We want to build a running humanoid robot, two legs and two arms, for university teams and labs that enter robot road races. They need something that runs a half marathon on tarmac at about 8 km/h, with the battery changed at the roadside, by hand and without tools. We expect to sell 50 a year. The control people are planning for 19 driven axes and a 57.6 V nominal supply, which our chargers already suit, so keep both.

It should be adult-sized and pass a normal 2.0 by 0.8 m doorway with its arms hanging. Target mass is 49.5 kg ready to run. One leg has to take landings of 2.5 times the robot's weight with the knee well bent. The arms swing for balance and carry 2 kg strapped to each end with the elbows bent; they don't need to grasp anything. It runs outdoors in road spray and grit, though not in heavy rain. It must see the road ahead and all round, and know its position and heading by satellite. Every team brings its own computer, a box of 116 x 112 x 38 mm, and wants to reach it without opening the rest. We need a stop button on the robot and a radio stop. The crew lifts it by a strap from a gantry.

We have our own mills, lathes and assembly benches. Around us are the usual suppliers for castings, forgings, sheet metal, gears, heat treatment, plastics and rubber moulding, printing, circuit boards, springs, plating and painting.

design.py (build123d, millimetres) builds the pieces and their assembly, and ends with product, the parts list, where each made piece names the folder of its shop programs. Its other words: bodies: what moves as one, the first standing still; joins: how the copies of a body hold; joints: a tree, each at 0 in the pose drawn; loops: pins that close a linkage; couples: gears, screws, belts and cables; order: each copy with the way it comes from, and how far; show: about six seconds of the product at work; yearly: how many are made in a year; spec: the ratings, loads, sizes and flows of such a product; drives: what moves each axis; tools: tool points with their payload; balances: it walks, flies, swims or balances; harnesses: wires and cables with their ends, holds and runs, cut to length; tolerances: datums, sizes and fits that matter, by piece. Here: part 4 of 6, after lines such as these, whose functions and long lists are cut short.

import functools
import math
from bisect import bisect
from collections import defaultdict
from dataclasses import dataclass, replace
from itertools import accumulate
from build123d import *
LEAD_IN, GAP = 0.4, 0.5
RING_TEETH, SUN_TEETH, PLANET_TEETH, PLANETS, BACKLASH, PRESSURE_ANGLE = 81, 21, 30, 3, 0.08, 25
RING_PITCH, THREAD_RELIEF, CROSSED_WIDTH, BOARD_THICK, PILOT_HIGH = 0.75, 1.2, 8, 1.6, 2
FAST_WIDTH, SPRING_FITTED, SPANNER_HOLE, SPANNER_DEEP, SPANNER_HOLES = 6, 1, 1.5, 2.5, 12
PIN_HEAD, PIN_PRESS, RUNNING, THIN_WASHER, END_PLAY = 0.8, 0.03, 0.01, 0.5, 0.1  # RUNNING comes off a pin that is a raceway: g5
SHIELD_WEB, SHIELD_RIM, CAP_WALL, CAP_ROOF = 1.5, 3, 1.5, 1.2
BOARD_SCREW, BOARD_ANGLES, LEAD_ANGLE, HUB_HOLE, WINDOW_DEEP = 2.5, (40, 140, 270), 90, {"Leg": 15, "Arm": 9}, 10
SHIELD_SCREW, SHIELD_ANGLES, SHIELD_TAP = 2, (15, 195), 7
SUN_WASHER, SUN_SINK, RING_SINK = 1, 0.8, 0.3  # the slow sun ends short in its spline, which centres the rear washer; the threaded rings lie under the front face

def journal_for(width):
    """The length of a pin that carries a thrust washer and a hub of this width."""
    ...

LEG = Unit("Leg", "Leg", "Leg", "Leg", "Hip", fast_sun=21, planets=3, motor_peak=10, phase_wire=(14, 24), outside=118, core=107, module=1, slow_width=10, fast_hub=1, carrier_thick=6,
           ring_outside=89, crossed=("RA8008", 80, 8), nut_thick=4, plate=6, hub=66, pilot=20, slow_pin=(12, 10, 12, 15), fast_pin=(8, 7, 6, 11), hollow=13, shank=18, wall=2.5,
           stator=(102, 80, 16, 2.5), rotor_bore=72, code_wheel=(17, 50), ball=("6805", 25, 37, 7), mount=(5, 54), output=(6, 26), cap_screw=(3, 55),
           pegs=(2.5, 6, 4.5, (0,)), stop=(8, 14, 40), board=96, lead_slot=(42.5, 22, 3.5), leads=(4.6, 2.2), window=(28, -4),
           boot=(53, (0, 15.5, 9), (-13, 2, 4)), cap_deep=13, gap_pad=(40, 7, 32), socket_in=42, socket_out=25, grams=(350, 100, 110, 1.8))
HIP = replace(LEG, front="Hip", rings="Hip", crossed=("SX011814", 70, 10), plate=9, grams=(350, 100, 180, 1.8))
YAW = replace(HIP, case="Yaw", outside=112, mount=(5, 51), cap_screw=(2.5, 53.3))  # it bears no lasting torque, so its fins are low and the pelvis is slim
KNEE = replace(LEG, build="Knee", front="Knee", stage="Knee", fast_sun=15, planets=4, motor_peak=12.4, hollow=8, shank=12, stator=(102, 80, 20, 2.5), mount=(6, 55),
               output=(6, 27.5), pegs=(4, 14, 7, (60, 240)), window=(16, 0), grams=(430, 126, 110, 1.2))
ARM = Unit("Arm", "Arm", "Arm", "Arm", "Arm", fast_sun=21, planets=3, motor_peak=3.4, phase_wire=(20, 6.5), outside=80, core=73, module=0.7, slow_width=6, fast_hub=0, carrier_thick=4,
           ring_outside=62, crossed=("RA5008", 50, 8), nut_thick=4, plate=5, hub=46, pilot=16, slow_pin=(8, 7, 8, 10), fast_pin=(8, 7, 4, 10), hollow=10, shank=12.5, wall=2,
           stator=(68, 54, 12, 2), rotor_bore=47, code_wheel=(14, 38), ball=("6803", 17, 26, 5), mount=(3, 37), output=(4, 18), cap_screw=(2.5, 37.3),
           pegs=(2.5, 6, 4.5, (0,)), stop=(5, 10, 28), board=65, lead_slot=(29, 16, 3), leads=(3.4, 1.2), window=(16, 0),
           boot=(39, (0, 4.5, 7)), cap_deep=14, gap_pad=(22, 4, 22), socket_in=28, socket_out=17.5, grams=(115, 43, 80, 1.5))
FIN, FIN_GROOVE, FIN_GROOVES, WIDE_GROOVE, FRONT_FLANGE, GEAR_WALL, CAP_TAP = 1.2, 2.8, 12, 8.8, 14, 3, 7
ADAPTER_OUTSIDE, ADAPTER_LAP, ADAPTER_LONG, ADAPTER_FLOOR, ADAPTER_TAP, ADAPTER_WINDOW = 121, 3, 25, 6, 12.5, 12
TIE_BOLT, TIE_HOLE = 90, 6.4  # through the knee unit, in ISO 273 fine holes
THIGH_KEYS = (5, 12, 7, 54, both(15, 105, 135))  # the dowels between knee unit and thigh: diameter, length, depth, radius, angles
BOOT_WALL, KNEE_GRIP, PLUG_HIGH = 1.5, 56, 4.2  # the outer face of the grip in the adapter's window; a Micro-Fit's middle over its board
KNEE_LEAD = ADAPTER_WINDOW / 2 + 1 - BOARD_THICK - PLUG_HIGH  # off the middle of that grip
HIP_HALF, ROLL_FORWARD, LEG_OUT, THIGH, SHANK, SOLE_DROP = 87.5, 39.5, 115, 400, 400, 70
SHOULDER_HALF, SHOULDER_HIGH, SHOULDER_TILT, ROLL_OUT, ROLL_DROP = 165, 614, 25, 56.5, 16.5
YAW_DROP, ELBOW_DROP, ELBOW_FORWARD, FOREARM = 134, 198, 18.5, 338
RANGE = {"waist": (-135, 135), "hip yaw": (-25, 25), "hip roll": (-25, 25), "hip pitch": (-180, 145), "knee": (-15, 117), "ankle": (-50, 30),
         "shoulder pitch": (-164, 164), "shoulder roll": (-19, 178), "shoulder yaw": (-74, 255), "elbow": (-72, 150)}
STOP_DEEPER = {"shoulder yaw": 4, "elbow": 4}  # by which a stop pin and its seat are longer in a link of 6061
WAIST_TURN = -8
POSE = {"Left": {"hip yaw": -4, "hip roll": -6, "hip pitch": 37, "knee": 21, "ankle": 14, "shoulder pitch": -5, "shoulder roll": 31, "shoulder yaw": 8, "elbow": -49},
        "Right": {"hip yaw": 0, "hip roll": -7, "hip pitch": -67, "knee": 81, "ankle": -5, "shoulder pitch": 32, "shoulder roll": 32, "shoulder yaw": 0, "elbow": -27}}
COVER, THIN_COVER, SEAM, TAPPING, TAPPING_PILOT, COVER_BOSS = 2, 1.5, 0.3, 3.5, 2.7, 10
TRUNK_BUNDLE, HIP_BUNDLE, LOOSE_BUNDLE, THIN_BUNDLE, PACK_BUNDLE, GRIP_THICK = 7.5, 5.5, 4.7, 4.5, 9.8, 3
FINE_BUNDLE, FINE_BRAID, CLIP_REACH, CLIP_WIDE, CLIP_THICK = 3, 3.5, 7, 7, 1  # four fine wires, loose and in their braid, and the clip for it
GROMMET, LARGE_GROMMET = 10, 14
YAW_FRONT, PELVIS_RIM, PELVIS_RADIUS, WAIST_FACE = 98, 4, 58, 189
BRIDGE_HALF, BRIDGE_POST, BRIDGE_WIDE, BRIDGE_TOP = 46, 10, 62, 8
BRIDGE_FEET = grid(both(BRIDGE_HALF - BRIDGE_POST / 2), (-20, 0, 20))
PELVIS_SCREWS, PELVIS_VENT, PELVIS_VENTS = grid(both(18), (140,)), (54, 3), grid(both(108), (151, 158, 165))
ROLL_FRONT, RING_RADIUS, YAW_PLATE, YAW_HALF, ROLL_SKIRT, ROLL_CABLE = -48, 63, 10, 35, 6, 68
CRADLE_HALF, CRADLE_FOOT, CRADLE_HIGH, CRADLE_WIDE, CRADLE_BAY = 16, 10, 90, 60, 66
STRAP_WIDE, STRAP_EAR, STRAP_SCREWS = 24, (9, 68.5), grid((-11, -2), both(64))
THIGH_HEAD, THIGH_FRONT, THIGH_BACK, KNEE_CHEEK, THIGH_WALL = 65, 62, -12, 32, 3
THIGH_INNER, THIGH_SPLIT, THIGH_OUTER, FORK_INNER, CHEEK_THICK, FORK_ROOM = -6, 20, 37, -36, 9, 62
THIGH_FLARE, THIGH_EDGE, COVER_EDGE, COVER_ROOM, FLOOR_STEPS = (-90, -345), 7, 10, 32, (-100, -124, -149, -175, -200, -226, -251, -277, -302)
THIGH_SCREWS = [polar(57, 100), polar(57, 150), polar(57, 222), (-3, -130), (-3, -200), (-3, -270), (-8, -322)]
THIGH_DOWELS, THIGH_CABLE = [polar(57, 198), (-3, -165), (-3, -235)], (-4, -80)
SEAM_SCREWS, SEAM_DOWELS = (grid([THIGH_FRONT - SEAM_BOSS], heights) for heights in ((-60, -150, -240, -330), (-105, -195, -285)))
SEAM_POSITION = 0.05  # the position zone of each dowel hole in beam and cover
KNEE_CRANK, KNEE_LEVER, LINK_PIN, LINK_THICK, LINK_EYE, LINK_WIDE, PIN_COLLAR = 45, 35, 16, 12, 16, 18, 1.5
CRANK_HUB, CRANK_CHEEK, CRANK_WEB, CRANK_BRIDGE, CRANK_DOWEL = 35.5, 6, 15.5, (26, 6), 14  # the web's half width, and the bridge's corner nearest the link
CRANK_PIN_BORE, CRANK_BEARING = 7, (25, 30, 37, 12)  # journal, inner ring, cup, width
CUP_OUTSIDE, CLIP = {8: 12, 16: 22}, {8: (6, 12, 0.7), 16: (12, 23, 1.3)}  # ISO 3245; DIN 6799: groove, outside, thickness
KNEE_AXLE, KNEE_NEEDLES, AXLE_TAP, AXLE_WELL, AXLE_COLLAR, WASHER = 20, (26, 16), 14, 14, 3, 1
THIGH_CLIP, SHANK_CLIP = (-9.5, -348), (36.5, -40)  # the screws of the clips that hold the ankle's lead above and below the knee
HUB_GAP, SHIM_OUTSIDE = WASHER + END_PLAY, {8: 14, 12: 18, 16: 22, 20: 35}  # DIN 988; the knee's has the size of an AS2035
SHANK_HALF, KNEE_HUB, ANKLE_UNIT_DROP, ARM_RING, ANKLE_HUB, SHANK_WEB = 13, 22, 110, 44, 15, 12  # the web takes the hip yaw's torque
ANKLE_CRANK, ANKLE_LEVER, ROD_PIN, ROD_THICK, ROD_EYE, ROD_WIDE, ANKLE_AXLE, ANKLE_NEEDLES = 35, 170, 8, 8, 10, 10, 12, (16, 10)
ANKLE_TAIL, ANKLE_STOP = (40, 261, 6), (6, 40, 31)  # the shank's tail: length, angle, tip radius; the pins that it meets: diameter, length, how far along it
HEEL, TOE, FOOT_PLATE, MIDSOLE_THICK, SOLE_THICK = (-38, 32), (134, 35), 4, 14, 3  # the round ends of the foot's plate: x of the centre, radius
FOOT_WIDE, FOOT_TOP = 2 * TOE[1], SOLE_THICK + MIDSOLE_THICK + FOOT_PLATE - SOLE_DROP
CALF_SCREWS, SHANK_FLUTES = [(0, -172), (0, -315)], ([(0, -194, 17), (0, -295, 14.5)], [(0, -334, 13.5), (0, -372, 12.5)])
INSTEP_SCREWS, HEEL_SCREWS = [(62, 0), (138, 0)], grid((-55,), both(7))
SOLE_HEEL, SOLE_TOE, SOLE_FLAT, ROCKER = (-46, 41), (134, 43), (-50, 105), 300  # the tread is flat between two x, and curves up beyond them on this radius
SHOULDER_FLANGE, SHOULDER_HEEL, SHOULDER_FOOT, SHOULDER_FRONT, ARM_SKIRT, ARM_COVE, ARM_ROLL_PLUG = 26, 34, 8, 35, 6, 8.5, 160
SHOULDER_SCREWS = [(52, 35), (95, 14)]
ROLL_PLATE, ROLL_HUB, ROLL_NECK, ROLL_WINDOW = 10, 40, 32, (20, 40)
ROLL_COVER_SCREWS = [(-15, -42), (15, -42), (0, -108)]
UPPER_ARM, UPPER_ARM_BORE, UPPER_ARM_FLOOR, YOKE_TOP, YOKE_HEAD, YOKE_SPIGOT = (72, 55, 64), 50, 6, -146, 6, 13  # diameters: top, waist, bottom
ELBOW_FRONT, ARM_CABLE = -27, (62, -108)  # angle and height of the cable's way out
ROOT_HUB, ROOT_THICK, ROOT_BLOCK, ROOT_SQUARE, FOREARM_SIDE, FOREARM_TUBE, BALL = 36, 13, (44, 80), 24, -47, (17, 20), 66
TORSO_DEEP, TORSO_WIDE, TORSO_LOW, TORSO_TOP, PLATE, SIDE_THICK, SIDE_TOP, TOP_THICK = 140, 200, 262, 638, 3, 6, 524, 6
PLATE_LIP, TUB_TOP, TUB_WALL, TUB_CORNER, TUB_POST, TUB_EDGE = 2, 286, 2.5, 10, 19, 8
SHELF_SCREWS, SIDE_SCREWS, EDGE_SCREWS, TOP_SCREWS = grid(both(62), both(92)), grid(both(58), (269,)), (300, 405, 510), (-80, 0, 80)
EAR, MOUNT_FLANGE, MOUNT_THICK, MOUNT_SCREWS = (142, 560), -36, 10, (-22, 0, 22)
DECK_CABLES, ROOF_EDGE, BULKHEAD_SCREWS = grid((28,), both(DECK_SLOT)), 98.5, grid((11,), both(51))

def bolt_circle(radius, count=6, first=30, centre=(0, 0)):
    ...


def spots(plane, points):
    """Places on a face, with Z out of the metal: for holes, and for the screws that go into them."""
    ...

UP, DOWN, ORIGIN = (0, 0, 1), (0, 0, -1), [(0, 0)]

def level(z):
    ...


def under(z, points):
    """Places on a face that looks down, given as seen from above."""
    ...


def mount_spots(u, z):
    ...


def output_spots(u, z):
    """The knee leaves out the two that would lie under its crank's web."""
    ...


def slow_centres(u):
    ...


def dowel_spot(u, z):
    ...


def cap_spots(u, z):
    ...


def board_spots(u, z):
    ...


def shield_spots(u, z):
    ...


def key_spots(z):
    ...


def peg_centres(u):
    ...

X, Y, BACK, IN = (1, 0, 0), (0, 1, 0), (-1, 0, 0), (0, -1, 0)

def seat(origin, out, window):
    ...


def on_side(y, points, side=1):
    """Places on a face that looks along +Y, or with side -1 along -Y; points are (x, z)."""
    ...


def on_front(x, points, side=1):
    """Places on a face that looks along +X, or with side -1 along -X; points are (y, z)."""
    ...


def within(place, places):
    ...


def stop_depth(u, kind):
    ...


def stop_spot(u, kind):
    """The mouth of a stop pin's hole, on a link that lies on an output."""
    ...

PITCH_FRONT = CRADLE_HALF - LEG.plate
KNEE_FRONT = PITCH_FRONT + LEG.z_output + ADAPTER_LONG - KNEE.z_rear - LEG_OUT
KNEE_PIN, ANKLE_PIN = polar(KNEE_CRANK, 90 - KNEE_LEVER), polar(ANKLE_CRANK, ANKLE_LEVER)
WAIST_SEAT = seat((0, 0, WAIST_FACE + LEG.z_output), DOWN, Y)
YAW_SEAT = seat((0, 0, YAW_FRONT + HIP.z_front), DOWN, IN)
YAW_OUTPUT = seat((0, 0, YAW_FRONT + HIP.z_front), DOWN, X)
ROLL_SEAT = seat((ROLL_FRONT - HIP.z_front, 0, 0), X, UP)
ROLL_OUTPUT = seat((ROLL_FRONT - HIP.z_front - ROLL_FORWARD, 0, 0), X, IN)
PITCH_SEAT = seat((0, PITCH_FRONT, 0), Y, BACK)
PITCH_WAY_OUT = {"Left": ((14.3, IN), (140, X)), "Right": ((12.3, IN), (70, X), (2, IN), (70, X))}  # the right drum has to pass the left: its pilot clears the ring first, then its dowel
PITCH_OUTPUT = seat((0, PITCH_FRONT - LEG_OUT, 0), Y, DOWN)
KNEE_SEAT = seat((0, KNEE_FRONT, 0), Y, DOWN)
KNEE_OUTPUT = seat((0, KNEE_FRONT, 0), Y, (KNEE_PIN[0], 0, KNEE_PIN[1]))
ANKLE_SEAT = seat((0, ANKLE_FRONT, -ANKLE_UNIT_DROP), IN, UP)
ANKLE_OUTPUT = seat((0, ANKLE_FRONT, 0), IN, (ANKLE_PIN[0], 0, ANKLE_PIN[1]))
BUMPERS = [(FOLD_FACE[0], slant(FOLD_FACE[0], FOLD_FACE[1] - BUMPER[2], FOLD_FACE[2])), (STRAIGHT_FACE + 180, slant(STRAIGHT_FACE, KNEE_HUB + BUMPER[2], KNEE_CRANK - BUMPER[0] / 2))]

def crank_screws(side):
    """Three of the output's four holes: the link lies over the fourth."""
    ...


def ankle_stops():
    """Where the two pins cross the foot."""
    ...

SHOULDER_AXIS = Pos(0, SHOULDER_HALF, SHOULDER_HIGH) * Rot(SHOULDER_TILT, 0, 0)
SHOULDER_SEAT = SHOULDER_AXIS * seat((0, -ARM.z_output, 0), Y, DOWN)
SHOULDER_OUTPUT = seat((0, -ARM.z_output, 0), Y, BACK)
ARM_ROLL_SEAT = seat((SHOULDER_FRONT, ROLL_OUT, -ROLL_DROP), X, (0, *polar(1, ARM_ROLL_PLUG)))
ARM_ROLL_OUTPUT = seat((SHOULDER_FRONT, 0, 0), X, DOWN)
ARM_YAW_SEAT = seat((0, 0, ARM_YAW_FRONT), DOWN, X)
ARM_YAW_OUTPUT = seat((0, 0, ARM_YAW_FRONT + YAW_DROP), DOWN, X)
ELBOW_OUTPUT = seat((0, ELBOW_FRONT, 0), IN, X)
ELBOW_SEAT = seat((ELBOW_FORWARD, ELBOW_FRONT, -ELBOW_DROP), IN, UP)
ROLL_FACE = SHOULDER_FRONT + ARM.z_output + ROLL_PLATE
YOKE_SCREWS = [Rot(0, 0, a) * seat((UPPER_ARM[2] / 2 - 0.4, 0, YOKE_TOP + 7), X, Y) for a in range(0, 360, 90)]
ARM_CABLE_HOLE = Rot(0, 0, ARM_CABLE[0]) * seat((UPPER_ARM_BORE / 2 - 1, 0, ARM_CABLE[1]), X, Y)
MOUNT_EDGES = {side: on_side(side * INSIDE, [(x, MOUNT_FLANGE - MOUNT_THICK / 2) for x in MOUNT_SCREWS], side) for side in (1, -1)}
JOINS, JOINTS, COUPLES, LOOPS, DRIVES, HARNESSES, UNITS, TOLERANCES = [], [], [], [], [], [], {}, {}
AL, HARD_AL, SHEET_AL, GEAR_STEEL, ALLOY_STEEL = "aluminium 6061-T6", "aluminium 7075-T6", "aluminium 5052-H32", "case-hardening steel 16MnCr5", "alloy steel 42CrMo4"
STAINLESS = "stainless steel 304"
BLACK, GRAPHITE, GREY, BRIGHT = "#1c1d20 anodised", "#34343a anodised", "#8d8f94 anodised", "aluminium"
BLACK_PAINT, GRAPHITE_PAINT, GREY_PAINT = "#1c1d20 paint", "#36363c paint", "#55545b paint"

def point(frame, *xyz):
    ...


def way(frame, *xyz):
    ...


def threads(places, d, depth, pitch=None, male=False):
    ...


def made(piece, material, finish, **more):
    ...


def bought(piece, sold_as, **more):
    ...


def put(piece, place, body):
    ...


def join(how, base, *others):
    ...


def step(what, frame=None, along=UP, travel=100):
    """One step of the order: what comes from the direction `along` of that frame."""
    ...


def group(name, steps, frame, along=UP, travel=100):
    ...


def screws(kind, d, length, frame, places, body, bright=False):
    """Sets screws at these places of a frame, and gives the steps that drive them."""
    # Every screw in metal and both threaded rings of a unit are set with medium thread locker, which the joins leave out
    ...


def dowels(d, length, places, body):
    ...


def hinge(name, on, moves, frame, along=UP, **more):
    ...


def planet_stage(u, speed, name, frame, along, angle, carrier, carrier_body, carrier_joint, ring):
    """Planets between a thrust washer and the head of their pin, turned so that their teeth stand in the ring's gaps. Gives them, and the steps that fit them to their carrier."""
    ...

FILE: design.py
def joint_unit(u, name, frame, output_frame, case, output):
    """Sets all copies of one unit and gives the steps that build it. case and output are the two links; output_frame is frame, turned with the joint."""
    x_way = way(frame.inverse() * output_frame, 1, 0, 0)
    angle = math.degrees(math.atan2(x_way[1], x_way[0]))
    middle_angle = 180 / SUN_TEETH + angle * (1 + RING_TEETH / SUN_TEETH)
    middle_frame = frame * Rot(0, 0, middle_angle)
    rotor_frame = frame * Rot(0, 0, 180 / u.fast_sun * (1 - u.fast_planet % 2) + middle_angle * (1 + RING_TEETH / u.fast_sun))
    middle, rotor, s, own, face, capped = name + " middle carrier", name + " rotor", u.size, u.build, [Pos(0, 0, u.z_rings)], u is not KNEE
    fine = lambda d, male: threads(face, d, u.z_rings - u.z_nut, RING_PITCH, male)
    motor = f"frameless motor {u.stator[0]}x{u.stator[2]}, 24 slots, 20 poles, 58 V, {u.motor_peak} N m peak, with thermistor"
    crossed = f"crossed-roller bearing {u.crossed[0]} {u.bearing_bore}x{u.bearing_outside}x{u.crossed[2]}"
    taps = threads(shield_spots(u, u.z_rear), SHIELD_SCREW, SHIELD_TAP - 1)
    if capped:
        taps += threads(mount_spots(u, u.z_front), u.mount[0], 2 * u.mount[0] + u.z_front) + threads(cap_spots(u, u.z_rear), u.cap_screw[0], CAP_TAP - 1)
    balls, board_seat = [Pos(0, 0, u.z_front_ball), Pos(0, 0, u.z_rear_ball)], frame * Pos(0, 0, u.z_board)

    shell = put(made(f"{u.case or u.front} housing", AL, GRAPHITE if u in (ARM, YAW) else BRIGHT, threads=taps + fine(u.bearing_outside + 2, False)), frame, case)
    pegs = dowels(*u.pegs[:2], within(frame, under(u.z_rear + u.pegs[2], peg_centres(u))), case)
    ring = put(made(f"{u.rings} ring gear", ALLOY_STEEL, "steel"), frame, case)
    coils = put(bought(f"{own} stator", motor, grams=u.grams[0], finish="copper"), frame, case)
    outer = put(bought(f"{u.rings} output bearing outer ring", crossed, grams=u.grams[2] / 2, finish="steel"), frame, case)
    clamp = put(made(f"{u.rings} clamp ring", HARD_AL, BRIGHT, threads=fine(u.bearing_outside + 2, True)), frame, case)
    seal = put(bought(f"{u.rings} lip seal", f"lip seal {u.bearing_bore + 5}x{u.bearing_outside - 6}x3", material="rubber NBR", finish="black rubber"), frame, case)
    cups = [put(bought(f"Bearing {u.ball[0]} outer ring", f"BEARING {u.ball[0]}"), frame * p, case) for p in balls]
    spring = put(bought(f"{s} wave spring", f"wave spring for bearing {u.ball[0]}, free height 2.5, fitted {SPRING_FITTED}", material="spring steel", finish="steel", grams=1), frame * balls[1], case)
    shield = put(made(f"{u.case or own} end shield", AL, BRIGHT, threads=threads(board_spots(u, u.z_board), BOARD_SCREW, u.z_shield - u.z_board)), frame, case)
    cooler = put(bought(f"{s} gap pad", f"self-adhesive thermal gap pad {u.gap_pad[0]}x{u.gap_pad[1]}x{SHIELD_RIM + 1}, 6 W/mK", material="silicone rubber", finish="#7fa3c8 rubber"), board_seat, case)
    board = put(made(f"{own} driver", "FR4", "green"), board_seat * Rot(180, 0, 0), case)

    hub = put(made(f"{own} rotor hub", HARD_AL, BRIGHT), rotor_frame, rotor)
    magnets = put(bought(f"{own} rotor", motor, grams=u.grams[1], finish="steel"), rotor_frame, rotor)
    cones = [put(bought(f"Bearing {u.ball[0]} inner ring", f"BEARING {u.ball[0]}"), frame * p, rotor) for p in balls]
    first_sun = put(made(f"{u.stage} fast sun", GEAR_STEEL, "steel"), rotor_frame, rotor)
    rotor_code = put(bought(f"{s} rotor encoder magnet", f"axial encoder ring {u.code_wheel[1]} mm, 20 poles, on its hub", grams=7, finish="steel"), rotor_frame * Pos(0, 0, u.z_shield), rotor)

    spider = put(made(f"{u.stage} middle carrier", ALLOY_STEEL, "steel"), middle_frame, middle)
    second_sun = put(made(f"{own} slow sun", GEAR_STEEL, "steel"), middle_frame, middle)
    rear_washer = bought_ring("Thrust washer", *u.sun_washer, frame * Pos(0, 0, u.z_sun - SUN_WASHER), middle)
    front_washer = bought_ring("Thrust washer", *u.sun_washer, frame * Pos(0, 0, u.z_gears + END_PLAY), output)

    carrier = put(made(f"{u.front} output carrier", HARD_AL, BRIGHT,
                       threads=threads(output_spots(u, u.z_output), u.output[0], 2 * u.output[0] + 2) + fine(u.bearing_bore - 2, True)), output_frame, output)
    inner = put(bought(f"{u.rings} output bearing inner ring", crossed, grams=u.grams[2] / 2, finish="steel"), frame, output)
    lock = put(made(f"{u.rings} lock ring", HARD_AL, BRIGHT, threads=fine(u.bearing_bore - 2, False)), output_frame, output)
    tube = put(made(f"{own} cable tube", STAINLESS, "steel"), output_frame, output)
    output_code = put(bought(f"{own} output encoder magnet", "diametral ring magnet for the output encoder", grams=u.grams[3], finish="steel"), output_frame, output)
    keys = (dowels(u.output[0], 2 * u.output[0], [output_frame * dowel_spot(u, u.z_output - u.output[0] - 1)], output) if capped else
            dowels(u.slow_pin[1], CRANK_DOWEL, within(output_frame, under(u.z_output + CRANK_CHEEK - GAP, slow_centres(u))), output))

    joint = next(j for j in JOINTS if j["name"] == name)
    along = UP if (Vector(joint["axis"]).dot(Vector(way(frame, *UP))) > 0) == (joint["moves"] == output) else DOWN  # the way the output turns in its housing
    hinge(middle, case, middle, frame * Pos(0, 0, u.z_slow), along)
    hinge(rotor, case, rotor, frame * Pos(0, 0, u.z_front_ball), along)
    slow, slow_steps = planet_stage(u, "slow", name, frame, along, angle, carrier, output, name, ring)
    COUPLES.append({"follows": middle, "drive": name, "ratio": 1 + RING_TEETH / SUN_TEETH, "between": [second_sun, slow[0]], "planet": True})
    fast, fast_steps = planet_stage(u, "fast", name, frame, along, middle_angle, spider, middle, middle, ring)
    COUPLES.append({"follows": rotor, "drive": middle, "ratio": 1 + RING_TEETH / u.fast_sun, "between": [first_sun, fast[0]], "planet": True})

    join("glue", shell, coils)  # in a jig that turns its leads to their place from the dowel
    join("glue", shield, cooler)
    join("glue", hub, magnets, rotor_code)
    join("press", hub, first_sun, *cones)
    join("press", shell, ring, cups[0], *pegs)
    join("glue", spider, second_sun)  # the spline takes the torque
    join("press", carrier, *keys)
    join("glue", tube, carrier, output_code)
    join("press", clamp, seal)

    front, rear = (lambda what: step(what, frame)), (lambda what: step(what, frame, DOWN))
    steps = [step(shell), front(ring), rear(pegs), rear(coils),
             *group(rotor, [step(hub), rear(magnets), front([cones[0], cups[0]]), rear([cones[1], cups[1]]), front(first_sun)], frame, DOWN),
             rear(spring), rear(shield), *screws("ISO10642", SHIELD_SCREW, 6, frame, shield_spots(u, u.z_flange), case), rear(rotor_code),
             *group(middle, [step(spider), front(second_sun), rear(rear_washer), *fast_steps], frame),
             *group(name + " output", [step(carrier), front(keys), rear(front_washer), *slow_steps, rear(tube), front([inner, outer]), front(lock)], frame),
             front(clamp), front(seal), rear(output_code), rear(cooler), rear(board),
             *screws("ISO4762", BOARD_SCREW, 6, frame, board_spots(u, u.z_board - BOARD_THICK), case)]
    lid = put(made("Waist cap" if name == "waist" else f"{u.case or s} cap", AL, GRAPHITE), frame, case) if capped else None
    if name == "waist":  # the legs' feeds only pass through it, and are gripped in the shelf above
        bought("Leg driver bush", f"open nylon bush for a {u.hollow + 2} mm hole", grams=0.3, finish="black plastic")
        bushes = [put("Leg driver bush", frame * Pos(0, 0, z) * Rot(180, 0, 0), case) for z in (u.z_board, u.z_cap + BOARD_THICK)]
        join("press", board, bushes[0])
        join("press", lid, bushes[1])
        steps += [rear(bushes[0]), rear(lid), rear(bushes[1])]
    elif capped:
        steps += [grip(name + " driver", f"{s} driver", board_seat * Pos(0, 0, GAP - GRIP_THICK) * Rot(180, 0, 0), board, case), rear(lid)]
    if capped:
        steps += screws("ISO4762", u.cap_screw[0], 10, frame, cap_spots(u, u.z_brim), case)
    else:
        thigh_keys = dowels(*THIGH_KEYS[:2], within(frame, key_spots(-THIGH_KEYS[2])), case)
        join("press", shell, *thigh_keys)
        steps.insert(1, front(thigh_keys))
    UNITS[name] = dict(u=u, frame=frame, output_frame=output_frame, board=board, stator=coils, rotor=magnets, housing=shell, cap=lid, fitted=f"@{name} unit")
    return steps


def flipped(place):
    """The same place on the robot's other side."""
    plane = Plane(place)
    origin, x_dir, z_dir = (Vector(v.X, -v.Y, v.Z) for v in (plane.origin, plane.x_dir, plane.z_dir))
    return Plane(origin, x_dir, z_dir).location


def handed(side):
    return (lambda place: place) if side == "Left" else flipped


def leg_frames(pelvis, side):
    hand, angle = handed(side), POSE[side]
    moves = [Pos(0, HIP_HALF, 0) * Rot(0, 0, angle["hip yaw"]), Pos(ROLL_FORWARD, 0, 0) * Rot(angle["hip roll"], 0, 0), Pos(0, LEG_OUT, 0) * Rot(0, angle["hip pitch"], 0),
             Pos(0, 0, -THIGH) * Rot(0, angle["knee"], 0), Pos(0, 0, -SHANK) * Rot(0, angle["ankle"], 0)]
    return list(accumulate(map(hand, moves), Location.__mul__, initial=pelvis))[1:]

def arm_frames(side):
    hand, angle = handed(side), POSE[side]
    moves = [SHOULDER_AXIS * Rot(0, angle["shoulder pitch"], 0), Pos(0, ROLL_OUT, -ROLL_DROP) * Rot(angle["shoulder roll"] - SHOULDER_TILT, 0, 0),
             Pos(0, 0, -YAW_DROP) * Rot(0, 0, angle["shoulder yaw"]), Pos(ELBOW_FORWARD, 0, -ELBOW_DROP) * Rot(0, angle["elbow"], 0)]
    return list(accumulate(map(hand, moves), Location.__mul__, initial=TORSO))[1:]


TOE_EDGE = [Pos(x, y, ROCKER - SOLE_DROP - math.sqrt(ROCKER ** 2 - (x - SOLE_FLAT[1]) ** 2)) for x, y in bolt_circle(SOLE_TOE[1], 360, 0, (SOLE_TOE[0], 0))]
HIP_HIGH = -min(p.position.Z for p in within(leg_frames(Location(), "Left")[-1], TOE_EDGE))
TORSO = Pos(0, 0, HIP_HIGH) * Rot(0, 0, -90)
PELVIS = TORSO * Rot(0, 0, -WAIST_TURN)
RATING = {"waist": (65, 220, 23), "hip yaw": (65, 220, 23), "hip roll": (65, 220, 23), "hip pitch": (65, 220, 23), "knee": (90, 360, 14), "ankle": (20, 59, 9),
          "shoulder pitch": (20, 75, 9), "shoulder roll": (20, 75, 9), "shoulder yaw": (20, 75, 20), "elbow": (20, 75, 20)}  # N m lasting (an estimate), N m peak, rad/s
TOOLS, PARTS = [], {}


def axis(side, kind, on, moves, frame, along):
    name, drawn = f"{side} {kind}".strip().lower(), POSE[side][kind] if side else WAIST_TURN
    hinge(name, on, moves, frame, along if side != "Right" or along == Y else tuple(-v for v in along), range=[end - drawn for end in RANGE[kind]])
    return name


def drive(joint, kind, unit):
    rated, peak, speed = RATING[kind]
    DRIVES.append({"joint": joint, "by": [UNITS[unit]["stator"], UNITS[unit]["rotor"]], "rated": rated, "peak": peak, "speed": round(math.degrees(speed)), "brake": False})


def mount_screws(name, body):
    u, frame = UNITS[name]["u"], UNITS[name]["frame"]
    return screws("ISO10642", u.mount[0], {LEG: 14, HIP: 20, YAW: 20, KNEE: TIE_BOLT, ARM: 10}[u], frame, mount_spots(u, u.z_plate), body)


def output_screws(name, body, clamped, length):
    u = UNITS[name]["u"]
    return screws("ISO4762", u.output[0], length, UNITS[name]["output_frame"], output_spots(u, u.z_output + clamped), body)


def mounted_unit(u, name, frame, output_frame, case, output, travel=60):
    """Builds a unit aside, pushes it into its seat from behind and screws it there."""
    return group(name + " unit", joint_unit(u, name, frame, output_frame, case, output), frame, DOWN, travel) + mount_screws(name, case)


def stop_pin(d, length, place, link, body):
    pin = put(bought(f"Stop pin {d}x{length}", f"hardened dowel pin ISO 8734 {d}x{length}", material="bearing steel 100Cr6", finish="steel"), place, body)
    join("press", link, pin)
    return pin


def with_stop_pin(link, u, kind, output, hand, body, frame):
    """The steps that press a link's stop pin in on the bench. output is the left link's seat on its unit."""
    pin = stop_pin(u.stop[0], u.stop[1] + STOP_DEEPER.get(kind, 0), frame * hand(output * stop_spot(u, kind) * Pos(0, 0, -stop_depth(u, kind))), link, body)
    return [step(link), step(pin, frame * hand(output), DOWN, 15)]


def bought_ring(kind, bore, outside, width, place, body):
    size, hard = f"{bore}x{outside:g}x{width}", "bearing steel 100Cr6"
    series = "HK" if bore in (ROD_PIN, CRANK_BEARING[1]) else "full complement HN"
    sold_as, material = {"Needle bearing": (f"drawn-cup needle bearing {series}{bore:02.0f}{width:02.0f} {size}", hard), "Needle cage": (f"needle roller and cage assembly K{size}", hard),
                         "Inner ring": (f"needle bearing inner ring LR{size}", hard), "Plain bush": (f"wrapped plain bearing bush ISO 3547 {size}, steel lined with PTFE", "steel C45"),
                         "Thrust washer": (f"bronze thrust washer {size}", "phosphor bronze"), "Spacer": (f"plain spacer {size}", AL)}[kind]
    return put(bought(f"{kind} {size}", sold_as, material=material), place, body)


def linkage(name, bar, d, thick, crank_end, lever_end, lever_body):
    """The link from a crank to the lever of the next limb. The ends are places on the faces that it runs against. Gives the steps that press its bearings in."""
    body = name + " link"
    frame = Plane(crank_end.position, lever_end.position - crank_end.position, Plane(crank_end).z_dir).location * Pos(0, 0, END_PLAY)
    link = put(made(bar, HARD_AL, BLACK), frame, body)
    needles = [bought_ring("Needle bearing", d, CUP_OUTSIDE[d], thick, end * Pos(0, 0, END_PLAY), body) for end in (crank_end, lever_end)]
    join("press", link, *needles)
    hinge(body, name + " crank", body, frame * Pos(0, 0, thick / 2))
    LOOPS.append({"between": [body, lever_body], "at": point(lever_end, 0, 0, thick / 2), "axis": way(lever_end, *UP)})
    return [step(link), step(needles, frame, UP, 20)]


def collared_pin(piece, d, thick, end, lever, body):
    """Gives the step that presses it into its lever on the bench, and those that later keep the link on it."""
    pin, groove = put(made(piece, GEAR_STEEL, "blackened steel"), end, body), CLIP[d][0]
    washer = bought_ring("Thrust washer", d, SHIM_OUTSIDE[d], THIN_WASHER, end * Pos(0, 0, thick + 2 * END_PLAY), body)
    ring = put(bought(f"Clip {groove}", f"DIN6799 {groove}"), end * Pos(0, 0, journal_for(thick)), body)
    join("press", lever, pin)
    join("snap", pin, ring)
    return step(pin, end, UP, 30), [step(washer, end, UP, 20), step(ring, end, BACK, 1.5 * d)]


def pivot(piece, d, cheek, span, needles, frame, fork_body, hub, hub_body):
    """An axle through a fork, with frame on the inner cheek's face. Gives the steps for the hub's bearings, and those for the axle."""
    outside, width = needles
    bearings = [bought_ring("Needle bearing", d, outside, width, frame * Pos(0, 0, z), hub_body) for z in (HUB_GAP + GAP, span - HUB_GAP - GAP - width)]
    washers = [bought_ring("Thrust washer", d, SHIM_OUTSIDE[d], WASHER, frame * Pos(0, 0, z), fork_body) for z in (0, span - WASHER)]
    shaft = put(made(piece, GEAR_STEEL, "blackened steel", threads=threads(under(GAP - cheek, ORIGIN), 5, 12)), frame, fork_body)
    disc = put(bought("Axle washer", "large washer 5.3x25x1.5", material="steel C45", finish="blackened steel"), frame * Pos(0, 0, -cheek - 1.5), fork_body)
    join("press", hub, *bearings)
    PARTS[fork_body + " axle"] = shaft
    shims = [step(washer, frame, along, 50) for washer, along in zip(washers, (BACK, UP) if d == KNEE_AXLE else (Y, Y))]
    return ([step(bearings[0], frame, DOWN, 30), step(bearings[1], frame, UP, 30)],
            [*shims, step(shaft, frame, UP, 80), step(disc, frame, DOWN, 10), *screws("ISO7380", 5, 12, frame, under(-cheek - 1.5, ORIGIN), fork_body)])


def cable_hold(key, piece, length, place, wall, body, off=0):
    """Sets a rubber piece that a cable passes through; place is the mouth of its hole."""
    copy = put(piece, place * Pos(0, 0, -length), body)
    join("press", wall, copy)
    PARTS[key] = {"by": copy, "at": point(place, 0, off, -length / 2), "along": way(place, *UP), "after": copy}
    return step(copy, place, UP, length + 1)


def grommet(key, bundle, outside, length, place, wall, body):
    """Its lips, and the slit by which it goes round the cable, are left off"""
    size = f"{bundle}x{outside}x{length}"
    return cable_hold(key, bought(f"Grommet {size}", f"cable grommet {size}", material="rubber EPDM", finish="black rubber"), length, place, wall, body)


def grip(key, kind, place, wall, body, off=0):
    """The fitter slits it to go round the cable; the slit is left off"""
    return cable_hold(key, made(f"{kind} cable grip", "rubber NBR", "black rubber"), GRIP_THICK, place, wall, body, off)


def cable_clip(key, place, body):
    copy = put(bought("Cable clip", f"nylon P-clip for a {FINE_BRAID} mm cable", material="PA6", finish="black plastic"), place, body)
    PARTS[key] = {"by": copy, "at": point(place, CLIP_REACH, 0, FINE_BRAID / 2 + CLIP_THICK), "along": way(place, *Y), "after": copy}
    return [step(copy, place, UP, 20), *screws("ISO4762", 3, 8, place, [Pos(0, 0, 2 * CLIP_THICK)], body)]


def output_grip(name, kind, link, body, deep=PILOT_HIGH + GRIP_THICK):
    """Holds the cable where it leaves a unit's hollow shaft. It twists between this grip and the one in the driver, and not in its plugs."""
    unit = UNITS[name]
    return grip(name + " output", kind, unit["frame"] * Pos(0, 0, unit["u"].z_output + deep), link, body)


def boot(name, body):
    """For a unit whose cap lies in the open."""
    unit = UNITS[name]
    copy = put(made(f"{unit['u'].size} plug boot", "silicone", "black rubber"), unit["frame"], body)
    join("glue", unit["cap"], copy)
    return step(copy, unit["frame"], DOWN, unit["u"].cap_deep)


def seam_tolerances(sign, inward, cheek):
    """A thigh half's six dowel holes are placed from its seam face, its knee bore and its top dowel hole, all of which are cut in one set-up."""
    holes = [point(place, 0, 0, 0) for place in on_side(sign * (THIGH_SPLIT + 3 * inward), THIGH_DOWELS + SEAM_DOWELS)]
    face, bore = [THIGH_FRONT - THIGH_WALL / 2, sign * THIGH_SPLIT, -THIGH / 2], [0, sign * (cheek - 3 * inward), -THIGH]
    return {"general": "ISO 2768-mK", "datums": [face, bore, holes[0]], "features": [{"at": at, "size": "H7", "position": SEAM_POSITION} for at in holes]}


def leg(side):
    """Sets one leg. Gives the steps for its yaw unit, and those for all that hangs on it."""
    hand, n, sign = handed(side), side.lower() + " ", 1 if side == "Left" else -1
    yaw, roll, thigh, shank, foot = leg_frames(PELVIS, side)
    hands = lambda places: [hand(p) for p in places]
    yaw_link, roll_link, upper, lower, shoe = (n + link for link in ("hip yaw link", "hip roll link", "thigh", "shank", "foot"))

    hip_yaw = axis(side, "hip yaw", "pelvis", yaw_link, yaw * Pos(0, 0, YAW_FRONT), UP)
    first = mounted_unit(YAW, hip_yaw, PELVIS * hand(Pos(0, HIP_HALF, 0) * YAW_SEAT), yaw * hand(YAW_OUTPUT), "pelvis", yaw_link)
    bracket = put(made("Yaw bracket", HARD_AL, BLACK), yaw, yaw_link)
    hip_roll = axis(side, "hip roll", yaw_link, roll_link, yaw * Pos(ROLL_FRONT, 0, 0), X)
    steps = [*group(yaw_link, with_stop_pin(bracket, HIP, "hip yaw", YAW_OUTPUT, hand, yaw_link, yaw), yaw, DOWN, 30),
             *output_screws(hip_yaw, yaw_link, 6, 16), output_grip(hip_yaw, "Hip", bracket, yaw_link),
             grommet(n + "yaw bracket", HIP_BUNDLE, GROMMET, 6, yaw * on_front(ROLL_FRONT - ROLL_SKIRT, [(0, ROLL_CABLE)], -1)[0], bracket, yaw_link),
             *mounted_unit(HIP, hip_roll, yaw * ROLL_SEAT, roll * hand(ROLL_OUTPUT), yaw_link, roll_link), boot(hip_roll, yaw_link)]

    ring = roll * Rot(90 - 90 * sign, 0, 0)
    cradle = put(made("Hip cradle", HARD_AL, BLACK, threads=threads(on_front(0, STRAP_SCREWS), 4, 9)), ring, roll_link)
    hip_pitch = axis(side, "hip pitch", roll_link, upper, roll * hand(Pos(0, PITCH_FRONT, 0)), Y)
    steps += [*group(roll_link, with_stop_pin(cradle, HIP, "hip roll", ROLL_OUTPUT, hand, roll_link, roll), roll, X, 20),
              *output_screws(hip_roll, roll_link, CRADLE_FOOT, 20), output_grip(hip_roll, "Hip", cradle, roll_link),
              {"group": hip_pitch + " unit", "steps": joint_unit(LEG, hip_pitch, roll * hand(PITCH_SEAT), thigh * hand(PITCH_OUTPUT), roll_link, upper)},
              {"put": [f"@{hip_pitch} unit"], "path": [[far * v for v in way(ring, *along)] for far, along in PITCH_WAY_OUT[side]]}, *mount_screws(hip_pitch, roll_link), boot(hip_pitch, roll_link),
              step(put(made("Hip strap", HARD_AL, BLACK), ring, roll_link), ring, X), *screws("ISO4762", 4, 16, ring, on_front(STRAP_EAR[0], STRAP_SCREWS), roll_link)]

    knee = axis(side, "knee", upper, lower, shank, Y)
    knee_seat, crank_seat = thigh * hand(KNEE_SEAT), thigh * hand(Rot(0, POSE[side]["knee"], 0) * KNEE_OUTPUT)
    hinge(knee + " crank", upper, knee + " crank", knee_seat)
    adapter = put(made("Knee adapter", HARD_AL, BRIGHT, threads=threads(mount_spots(KNEE, KNEE.z_flange), KNEE.mount[0], ADAPTER_TAP - 2)), knee_seat, upper)
    clip_spots = [hand(seat((x, SHANK_HALF, z), Y, BACK)) for x, z in (THIGH_CLIP, SHANK_CLIP)]
    small = threads(hands(on_side(THIGH_SPLIT, SEAM_SCREWS)), 3, 10.5) + threads(clip_spots[:1], 3, 7)
    beam = put(made(f"{side} thigh beam", HARD_AL, BLACK, threads=threads(hands(on_side(THIGH_SPLIT, THIGH_SCREWS)), 4, 10) + small), thigh, upper)
    beam_steps = [step(beam)]
    for looks, (x, z) in BUMPERS:
        place = thigh * Pos(x, 0, z - THIGH) * Rot(0, 90 - looks, 0)
        bumper = put(made("Knee bumper", "rubber NBR", "black rubber"), place, upper)
        join("glue", beam, bumper)
        beam_steps.append(step(bumper, place, UP, 10))
    steps += [*group(n + "adapter", with_stop_pin(adapter, LEG, "hip pitch", PITCH_OUTPUT, hand, upper, thigh), knee_seat, UP, 30),
              *output_screws(hip_pitch, upper, ADAPTER_FLOOR, 16), output_grip(hip_pitch, "Hip", adapter, upper, ADAPTER_FLOOR),
              *group(knee + " unit", joint_unit(KNEE, knee + " crank", knee_seat, crank_seat, upper, knee + " crank"), knee_seat, UP, 40),
              *group(n + "beam", beam_steps, knee_seat, UP, 40), *mount_screws(knee + " crank", upper),
              grommet(n + "thigh", FINE_BRAID, GROMMET, 12, thigh * hand(on_side(THIGH_INNER, [THIGH_CABLE], -1)[0]), beam, upper)]

    fork, lever = crank_seat * Pos(KNEE_CRANK, 0, KNEE.z_output + CRANK_CHEEK), shank * hand(on_side(SHANK_HALF + THIN_WASHER, [KNEE_PIN])[0])
    crank = put(made(f"{side} knee crank", HARD_AL, BLACK), crank_seat, knee + " crank")
    crank_pin = put(made("Knee link pin", GEAR_STEEL, "blackened steel"), fork * Rot(180, 0, 0), knee + " crank")
    shims = [bought_ring("Thrust washer", LINK_PIN, SHIM_OUTSIDE[LINK_PIN], THIN_WASHER, fork * Pos(0, 0, z), knee + " crank") for z in (0, journal_for(LINK_THICK))]
    journal, raceway, cup, width = CRANK_BEARING
    inner_ring = bought_ring("Inner ring", journal, raceway, width + GAP, crank_seat * Pos(0, 0, COVER_ROOM - KNEE_FRONT - GAP), knee + " crank")
    link_steps = linkage(knee, "Knee link", LINK_PIN, LINK_THICK, fork * Pos(0, 0, THIN_WASHER), lever, lower)
    join("press", crank, crank_pin, inner_ring)
    crank_steps = [step(crank), step(inner_ring, fork, UP, 20), *group(knee + " link", link_steps, crank_seat, X, 40), step(shims, crank_seat, X, 40), step(crank_pin, fork, DOWN, 30)]

    calf_spots = {way_out: hands(on_side(way_out * SHANK_HALF, CALF_SCREWS, way_out)) for way_out in (1, -1)}
    bone = put(made(f"{side} shank", HARD_AL, GREY, threads=threads(calf_spots[1] + calf_spots[-1] + [clip_spots[1]], 3, 7)), shank, lower)
    cheek = FORK_INNER + CHEEK_THICK
    knee_axis, ankle_axis = thigh * hand(seat((0, cheek, -THIGH), Y, UP)), foot * seat((0, -SHANK_HALF - HUB_GAP, 0), Y, BACK)
    knee_bearings, knee_axle = pivot("Knee axle", KNEE_AXLE, CHEEK_THICK, SHANK_HALF - AXLE_COLLAR - cheek, KNEE_NEEDLES, knee_axis, upper, bone, lower)
    ankle_bearings, ankle_axle = pivot("Ankle axle", ANKLE_AXLE, ROD_THICK, 2 * (SHANK_HALF + HUB_GAP), ANKLE_NEEDLES, ankle_axis, shoe, bone, lower)
    lever_pin, lever_clip = collared_pin("Knee lever pin", LINK_PIN, LINK_THICK, lever, bone, lower)
    ankle = axis(side, "ankle", lower, shoe, foot, Y)
    ankle_seat, heel_seat = shank * hand(ANKLE_SEAT), shank * hand(Pos(0, 0, -ANKLE_UNIT_DROP) * Rot(0, POSE[side]["ankle"], 0) * ANKLE_OUTPUT)
    hinge(ankle + " crank", lower, ankle + " crank", ankle_seat)
    ankle_crank = put(made("Ankle crank", HARD_AL, BLACK), heel_seat, ankle + " crank")
    rod_top, rod_foot = heel_seat * Pos(ANKLE_CRANK, 0, ARM.z_output + ROD_THICK + PIN_COLLAR), foot * hand(on_side(-SHANK_HALF - HUB_GAP - ROD_THICK - PIN_COLLAR, [ANKLE_PIN], -1)[0])
    top_pin, top_clip = collared_pin("Ankle rod pin", ROD_PIN, ROD_THICK, rod_top, ankle_crank, ankle + " crank")
    steps += [*group(lower, [step(bone), *knee_bearings, *ankle_bearings, lever_pin, *mounted_unit(ARM, ankle + " crank", ankle_seat, heel_seat, lower, ankle + " crank"),
                             *group(ankle + " crank", [step(ankle_crank), top_pin], heel_seat, UP, 20), *output_screws(ankle + " crank", ankle + " crank", 3.5, 12)], thigh, DOWN, 90), *knee_axle,
              *cable_clip(n + "thigh clip", thigh * clip_spots[0], upper), *cable_clip(n + "shank clip", shank * clip_spots[1], lower), boot(ankle + " crank", lower),
              grip(n + "knee", "Knee", knee_seat * on_front(KNEE_GRIP, [(0, KNEE.z_board - 1 - ADAPTER_WINDOW / 2)])[0], adapter, upper, KNEE_LEAD),
              *group(knee + " crank", crank_steps, crank_seat, UP, 40), *screws("ISO10642", KNEE.output[0], 16, crank_seat, crank_screws(sign), knee + " crank"), *lever_clip]
    locators = dowels(5, 12, within(thigh, hands(on_side(THIGH_SPLIT - 6, THIGH_DOWELS))), upper) + dowels(4, 14, within(thigh, hands(on_side(THIGH_SPLIT - 7, SEAM_DOWELS))), upper)
    join("press", beam, *locators)
    cover = put(made(f"{side} thigh cover", HARD_AL, BLACK), thigh, upper)
    TOLERANCES.update({f"{side} thigh beam": seam_tolerances(sign, -1, FORK_INNER), f"{side} thigh cover": seam_tolerances(sign, 1, THIGH_OUTER)})
    outer_bearing = bought_ring("Needle bearing", raceway, cup, width, knee_seat * Pos(0, 0, COVER_ROOM - KNEE_FRONT), upper)
    join("press", cover, outer_bearing)
    steps += [step(locators, knee_seat, UP, 20), *group(n + "cover", [step(cover), step(outer_bearing, knee_seat, DOWN, 30)], knee_seat, UP, 40),
              *screws("ISO4762", 4, 16, thigh, hands(on_side(THIGH_OUTER - 10, THIGH_SCREWS)), upper),
              *screws("ISO4762", 3, 16, thigh, hands(on_side(THIGH_OUTER - 10, SEAM_SCREWS)), upper)]

    shoe_screws = INSTEP_SCREWS + HEEL_SCREWS
    plate = put(made("Foot", HARD_AL, BLACK, threads=threads(spots(level(FOOT_TOP), shoe_screws), 3, FOOT_PLATE)), foot, shoe)
    sole, midsole, instep, heel = (put(made(*piece), foot, shoe) for piece in (
        ("Sole", "rubber NR", "#c9cbd0 rubber"), ("Midsole", "foam", "#dcdde2 rubber"), ("Instep", "PA12", BLACK_PAINT), ("Heel cap", "PA12", BLACK_PAINT)))
    join("glue", midsole, plate, sole)
    stops = [stop_pin(*ANKLE_STOP[:2], foot * place, plate, shoe) for place in on_side(-ANKLE_STOP[1] / 2, ankle_stops())]
    foot_pin, foot_clip = collared_pin("Ankle rod pin", ROD_PIN, ROD_THICK, rod_foot, plate, shoe)
    rod_steps = linkage(ankle, "Ankle rod", ROD_PIN, ROD_THICK, rod_top, rod_foot, shoe)
    steps += [*group(shoe, [step(plate), step(stops, foot, Y, 50), step(instep, foot, UP, 70), step(heel, foot, BACK, 80),
                            *screws("ISO7380", 3, 6, foot, spots(level(FOOT_TOP + COVER), shoe_screws), shoe), foot_pin,
                            step(midsole, foot, DOWN, 30), step(sole, foot, DOWN, 20)], foot, DOWN, 70), *ankle_axle,
              *group(ankle + " link", rod_steps, rod_top, UP, 30), *top_clip, *foot_clip]
    for way_out, half in ((1, "outer"), (-1, "inner")):
        steps += [step(put(made(f"{side} {half} calf", "PA12", BLACK_PAINT), shank, lower), shank, (0, sign * way_out, 0), 50),
                  *screws("ISO4762", 3, 8, shank, [p * Pos(0, 0, COVER) for p in calf_spots[way_out]], lower)]
    for kind in ("hip yaw", "hip roll", "hip pitch", "knee", "ankle"):
        drive(n + kind, kind, n + kind + ("" if "hip" in kind else " crank"))
    return first, steps

def arm(side):
    """Sets one arm. Gives the steps for its mount with the pitch unit, and those for all that hangs on it."""
    hand, n = handed(side), side.lower() + " "
    pitch, roll, yaw, forearm = arm_frames(side)
    hands = lambda places: [hand(p) for p in places]
    pitch_link, roll_link, upper, lower = (n + link for link in ("shoulder pitch link", "shoulder roll link", "upper arm", "forearm"))

    cup, taps = TORSO * hand(SHOULDER_SEAT), under(MOUNT_FLANGE - MOUNT_THICK, BULKHEAD_SCREWS)
    shoulder_pitch = axis(side, "shoulder pitch", "torso", pitch_link, pitch, Y)
    mount = put(made("Shoulder mount", AL, BLACK, threads=threads(MOUNT_EDGES[1] + MOUNT_EDGES[-1], 5, 11) + threads(taps, 3, MOUNT_THICK)), cup, "torso")
    bulkhead = on_torso(made("Shoulder bulkhead", "PA12", BLACK_PAINT), Rot(0, 0, 0 if side == "Left" else 180))
    first = group(n + "shoulder", [step(mount), *mounted_unit(ARM, shoulder_pitch, cup, pitch * hand(SHOULDER_OUTPUT), "torso", pitch_link),
                                   step(bulkhead, cup, DOWN, 40), *screws("ISO7380", 3, 8, cup, [p * Pos(0, 0, COVER) for p in taps], "torso")], cup)

    shoulder_roll = axis(side, "shoulder roll", pitch_link, roll_link, roll * Pos(SHOULDER_FRONT, 0, 0), X)
    wells = hands(on_front(SHOULDER_FRONT, SHOULDER_SCREWS, -1))
    angle = put(made(f"{side} shoulder bracket", HARD_AL, BLACK, threads=threads(wells, 3, ARM.plate)), pitch, pitch_link)
    steps = [*group(pitch_link, with_stop_pin(angle, ARM, "shoulder pitch", SHOULDER_OUTPUT, hand, pitch_link, pitch), cup, UP, 30),
             *output_screws(shoulder_pitch, pitch_link, 4, 12), output_grip(shoulder_pitch, "Arm", angle, pitch_link, SHOULDER_FOOT),
             *mounted_unit(ARM, shoulder_roll, pitch * hand(ARM_ROLL_SEAT), roll * ARM_ROLL_OUTPUT, pitch_link, roll_link),
             step(put(made(f"{side} shoulder cover", "PA12", BLACK_PAINT), pitch, pitch_link), pitch, BACK, 85),
             *screws("ISO4762", 3, 6, pitch, [p * Pos(0, 0, COVER) for p in wells], pitch_link)]

    shoulder_yaw = axis(side, "shoulder yaw", roll_link, upper, yaw, UP)
    wells = on_front(ROLL_FACE, ROLL_COVER_SCREWS)
    bracket = put(made("Roll bracket", HARD_AL, BLACK, threads=threads(wells, 3, ROLL_PLATE)), roll, roll_link)
    bare, pinned = with_stop_pin(bracket, ARM, "shoulder roll", ARM_ROLL_OUTPUT, hand, roll_link, roll)
    steps += [*group(roll_link, [bare, *mounted_unit(ARM, shoulder_yaw, roll * ARM_YAW_SEAT, yaw * ARM_YAW_OUTPUT, roll_link, upper, 190), pinned], roll, X, 30),
              *output_screws(shoulder_roll, roll_link, 6, 14), output_grip(shoulder_roll, "Arm", bracket, roll_link), boot(shoulder_yaw, roll_link),
              step(put(made("Roll cover", "PA12", BLACK_PAINT), roll, roll_link), roll, X, 30),
              *screws("ISO4762", 3, 8, roll, [p * Pos(0, 0, COVER) for p in wells], roll_link)]

    elbow = axis(side, "elbow", upper, lower, forearm * hand(Pos(0, ELBOW_FRONT, 0)), Y)
    tube = put(made(f"{side} upper arm", AL, BLACK), yaw, upper)
    yoke = put(made(f"{side} elbow yoke", HARD_AL, BLACK, threads=threads([p * Pos(0, 0, -6.6) for p in YOKE_SCREWS], 4, 6.6)), yaw, upper)
    steps += [*group(upper, with_stop_pin(tube, ARM, "shoulder yaw", ARM_YAW_OUTPUT, hand, upper, yaw), yaw, DOWN, 30), *output_screws(shoulder_yaw, upper, UPPER_ARM_FLOOR, 14),
              grommet(n + "upper arm", FINE_BRAID, GROMMET, 4, yaw * hand(ARM_CABLE_HOLE * Pos(0, 0, 4)), tube, upper),
              step(yoke, yaw, DOWN, 30), *screws("ISO10642", 4, 14, yaw, YOKE_SCREWS, upper),
              *mounted_unit(ARM, elbow, yaw * hand(ELBOW_SEAT), forearm * hand(ELBOW_OUTPUT), upper, lower), boot(elbow, upper)]

    forearm = forearm * Rot(0 if side == "Left" else 180, 0, 0)
    root, pipe, fairing = (put(made(*piece), forearm, lower) for piece in (("Forearm root", AL, BLACK), ("Forearm tube", AL, BRIGHT), ("Forearm sleeve", "PA12", BLACK_PAINT)))
    ball = put(made("Hand ball", "foam", "black rubber"), forearm * seat((0, FOREARM_SIDE, 0), X, Y), lower)
    join("glue", pipe, root, fairing, ball)
    steps += [*group(lower, with_stop_pin(root, ARM, "elbow", ELBOW_OUTPUT, handed("Left"), lower, forearm), forearm, IN, 20), *output_screws(elbow, lower, 8, 16),
              step(pipe, forearm, X, 40), step(fairing, forearm, X, 280), step(ball, forearm, X, 50)]
    TOOLS.append({"on": ball, "at": point(forearm, FOREARM - BALL / 2, FOREARM_SIDE, 0), "payload_kg": 2})
    for kind in ("shoulder pitch", "shoulder roll", "shoulder yaw", "elbow"):
        drive(n + kind, kind, n + kind)
    return first, steps


def on_torso(piece, place=Location()):
    PARTS[piece] = put(piece, TORSO * place, "torso")
    return PARTS[piece]


def torso_screws(kind, d, length, places, bright=False):
    return screws(kind, d, length, TORSO, places, "torso", bright)


def eared(piece, place, holes):
    """Sets a bought case and the screws through its flange."""
    return [step(on_torso(piece, place), TORSO * place, UP, 50), *torso_screws("ISO7380", 3, 5, within(place, spots(level(2), holes)))]


def pelvis(yaw_units):
    low = YAW_FRONT - HIP.plate
    wells = {side: on_front(side * BRIDGE_HALF, PELVIS_SCREWS, side) for side in (1, -1)}
    plate = put(made("Pelvis plate", HARD_AL, BLACK), PELVIS, "pelvis")
    bridge = put(made("Waist bridge", HARD_AL, BLACK, threads=threads(under(YAW_FRONT + PELVIS_RIM, BRIDGE_FEET), 6, 15) + threads(wells[1] + wells[-1], 3, 8)), PELVIS, "pelvis")
    sides = [p for side in (1, -1) for p in on_side(side * TORSO_WIDE / 2, SIDE_SCREWS, side)]
    tub = on_torso(made("Waist tub", AL, BLACK, threads=threads(sides, 5, 9) + threads(spots(level(TUB_TOP), SHELF_SCREWS), 3, 8)))
    waist = [step(tub), *mounted_unit(LEG, "waist", TORSO * WAIST_SEAT, PELVIS * WAIST_SEAT, "torso", "pelvis", 110),
             *group("bridge", with_stop_pin(bridge, LEG, "waist", WAIST_SEAT, handed("Left"), "pelvis", PELVIS), PELVIS, DOWN, 20),
             *output_screws("waist", "pelvis", BRIDGE_TOP, 20), output_grip("waist", "Waist", bridge, "pelvis")]
    steps = [step(plate), *yaw_units, *group("waist", waist, TORSO), *screws("ISO10642", 6, 25, PELVIS, under(low, BRIDGE_FEET), "pelvis")]
    drive("waist", "waist", "waist")
    covers = []
    for side, name in ((1, "front"), (-1, "rear")):
        covers += [step(put(made(f"Pelvis {name} cover", "PA12", BLACK_PAINT), PELVIS, "pelvis"), PELVIS, (side, 0, 0), 90),
                   *screws("ISO4762", 3, 8, PELVIS, [p * Pos(0, 0, COVER) for p in wells[side]], "pelvis")]
    return steps, covers
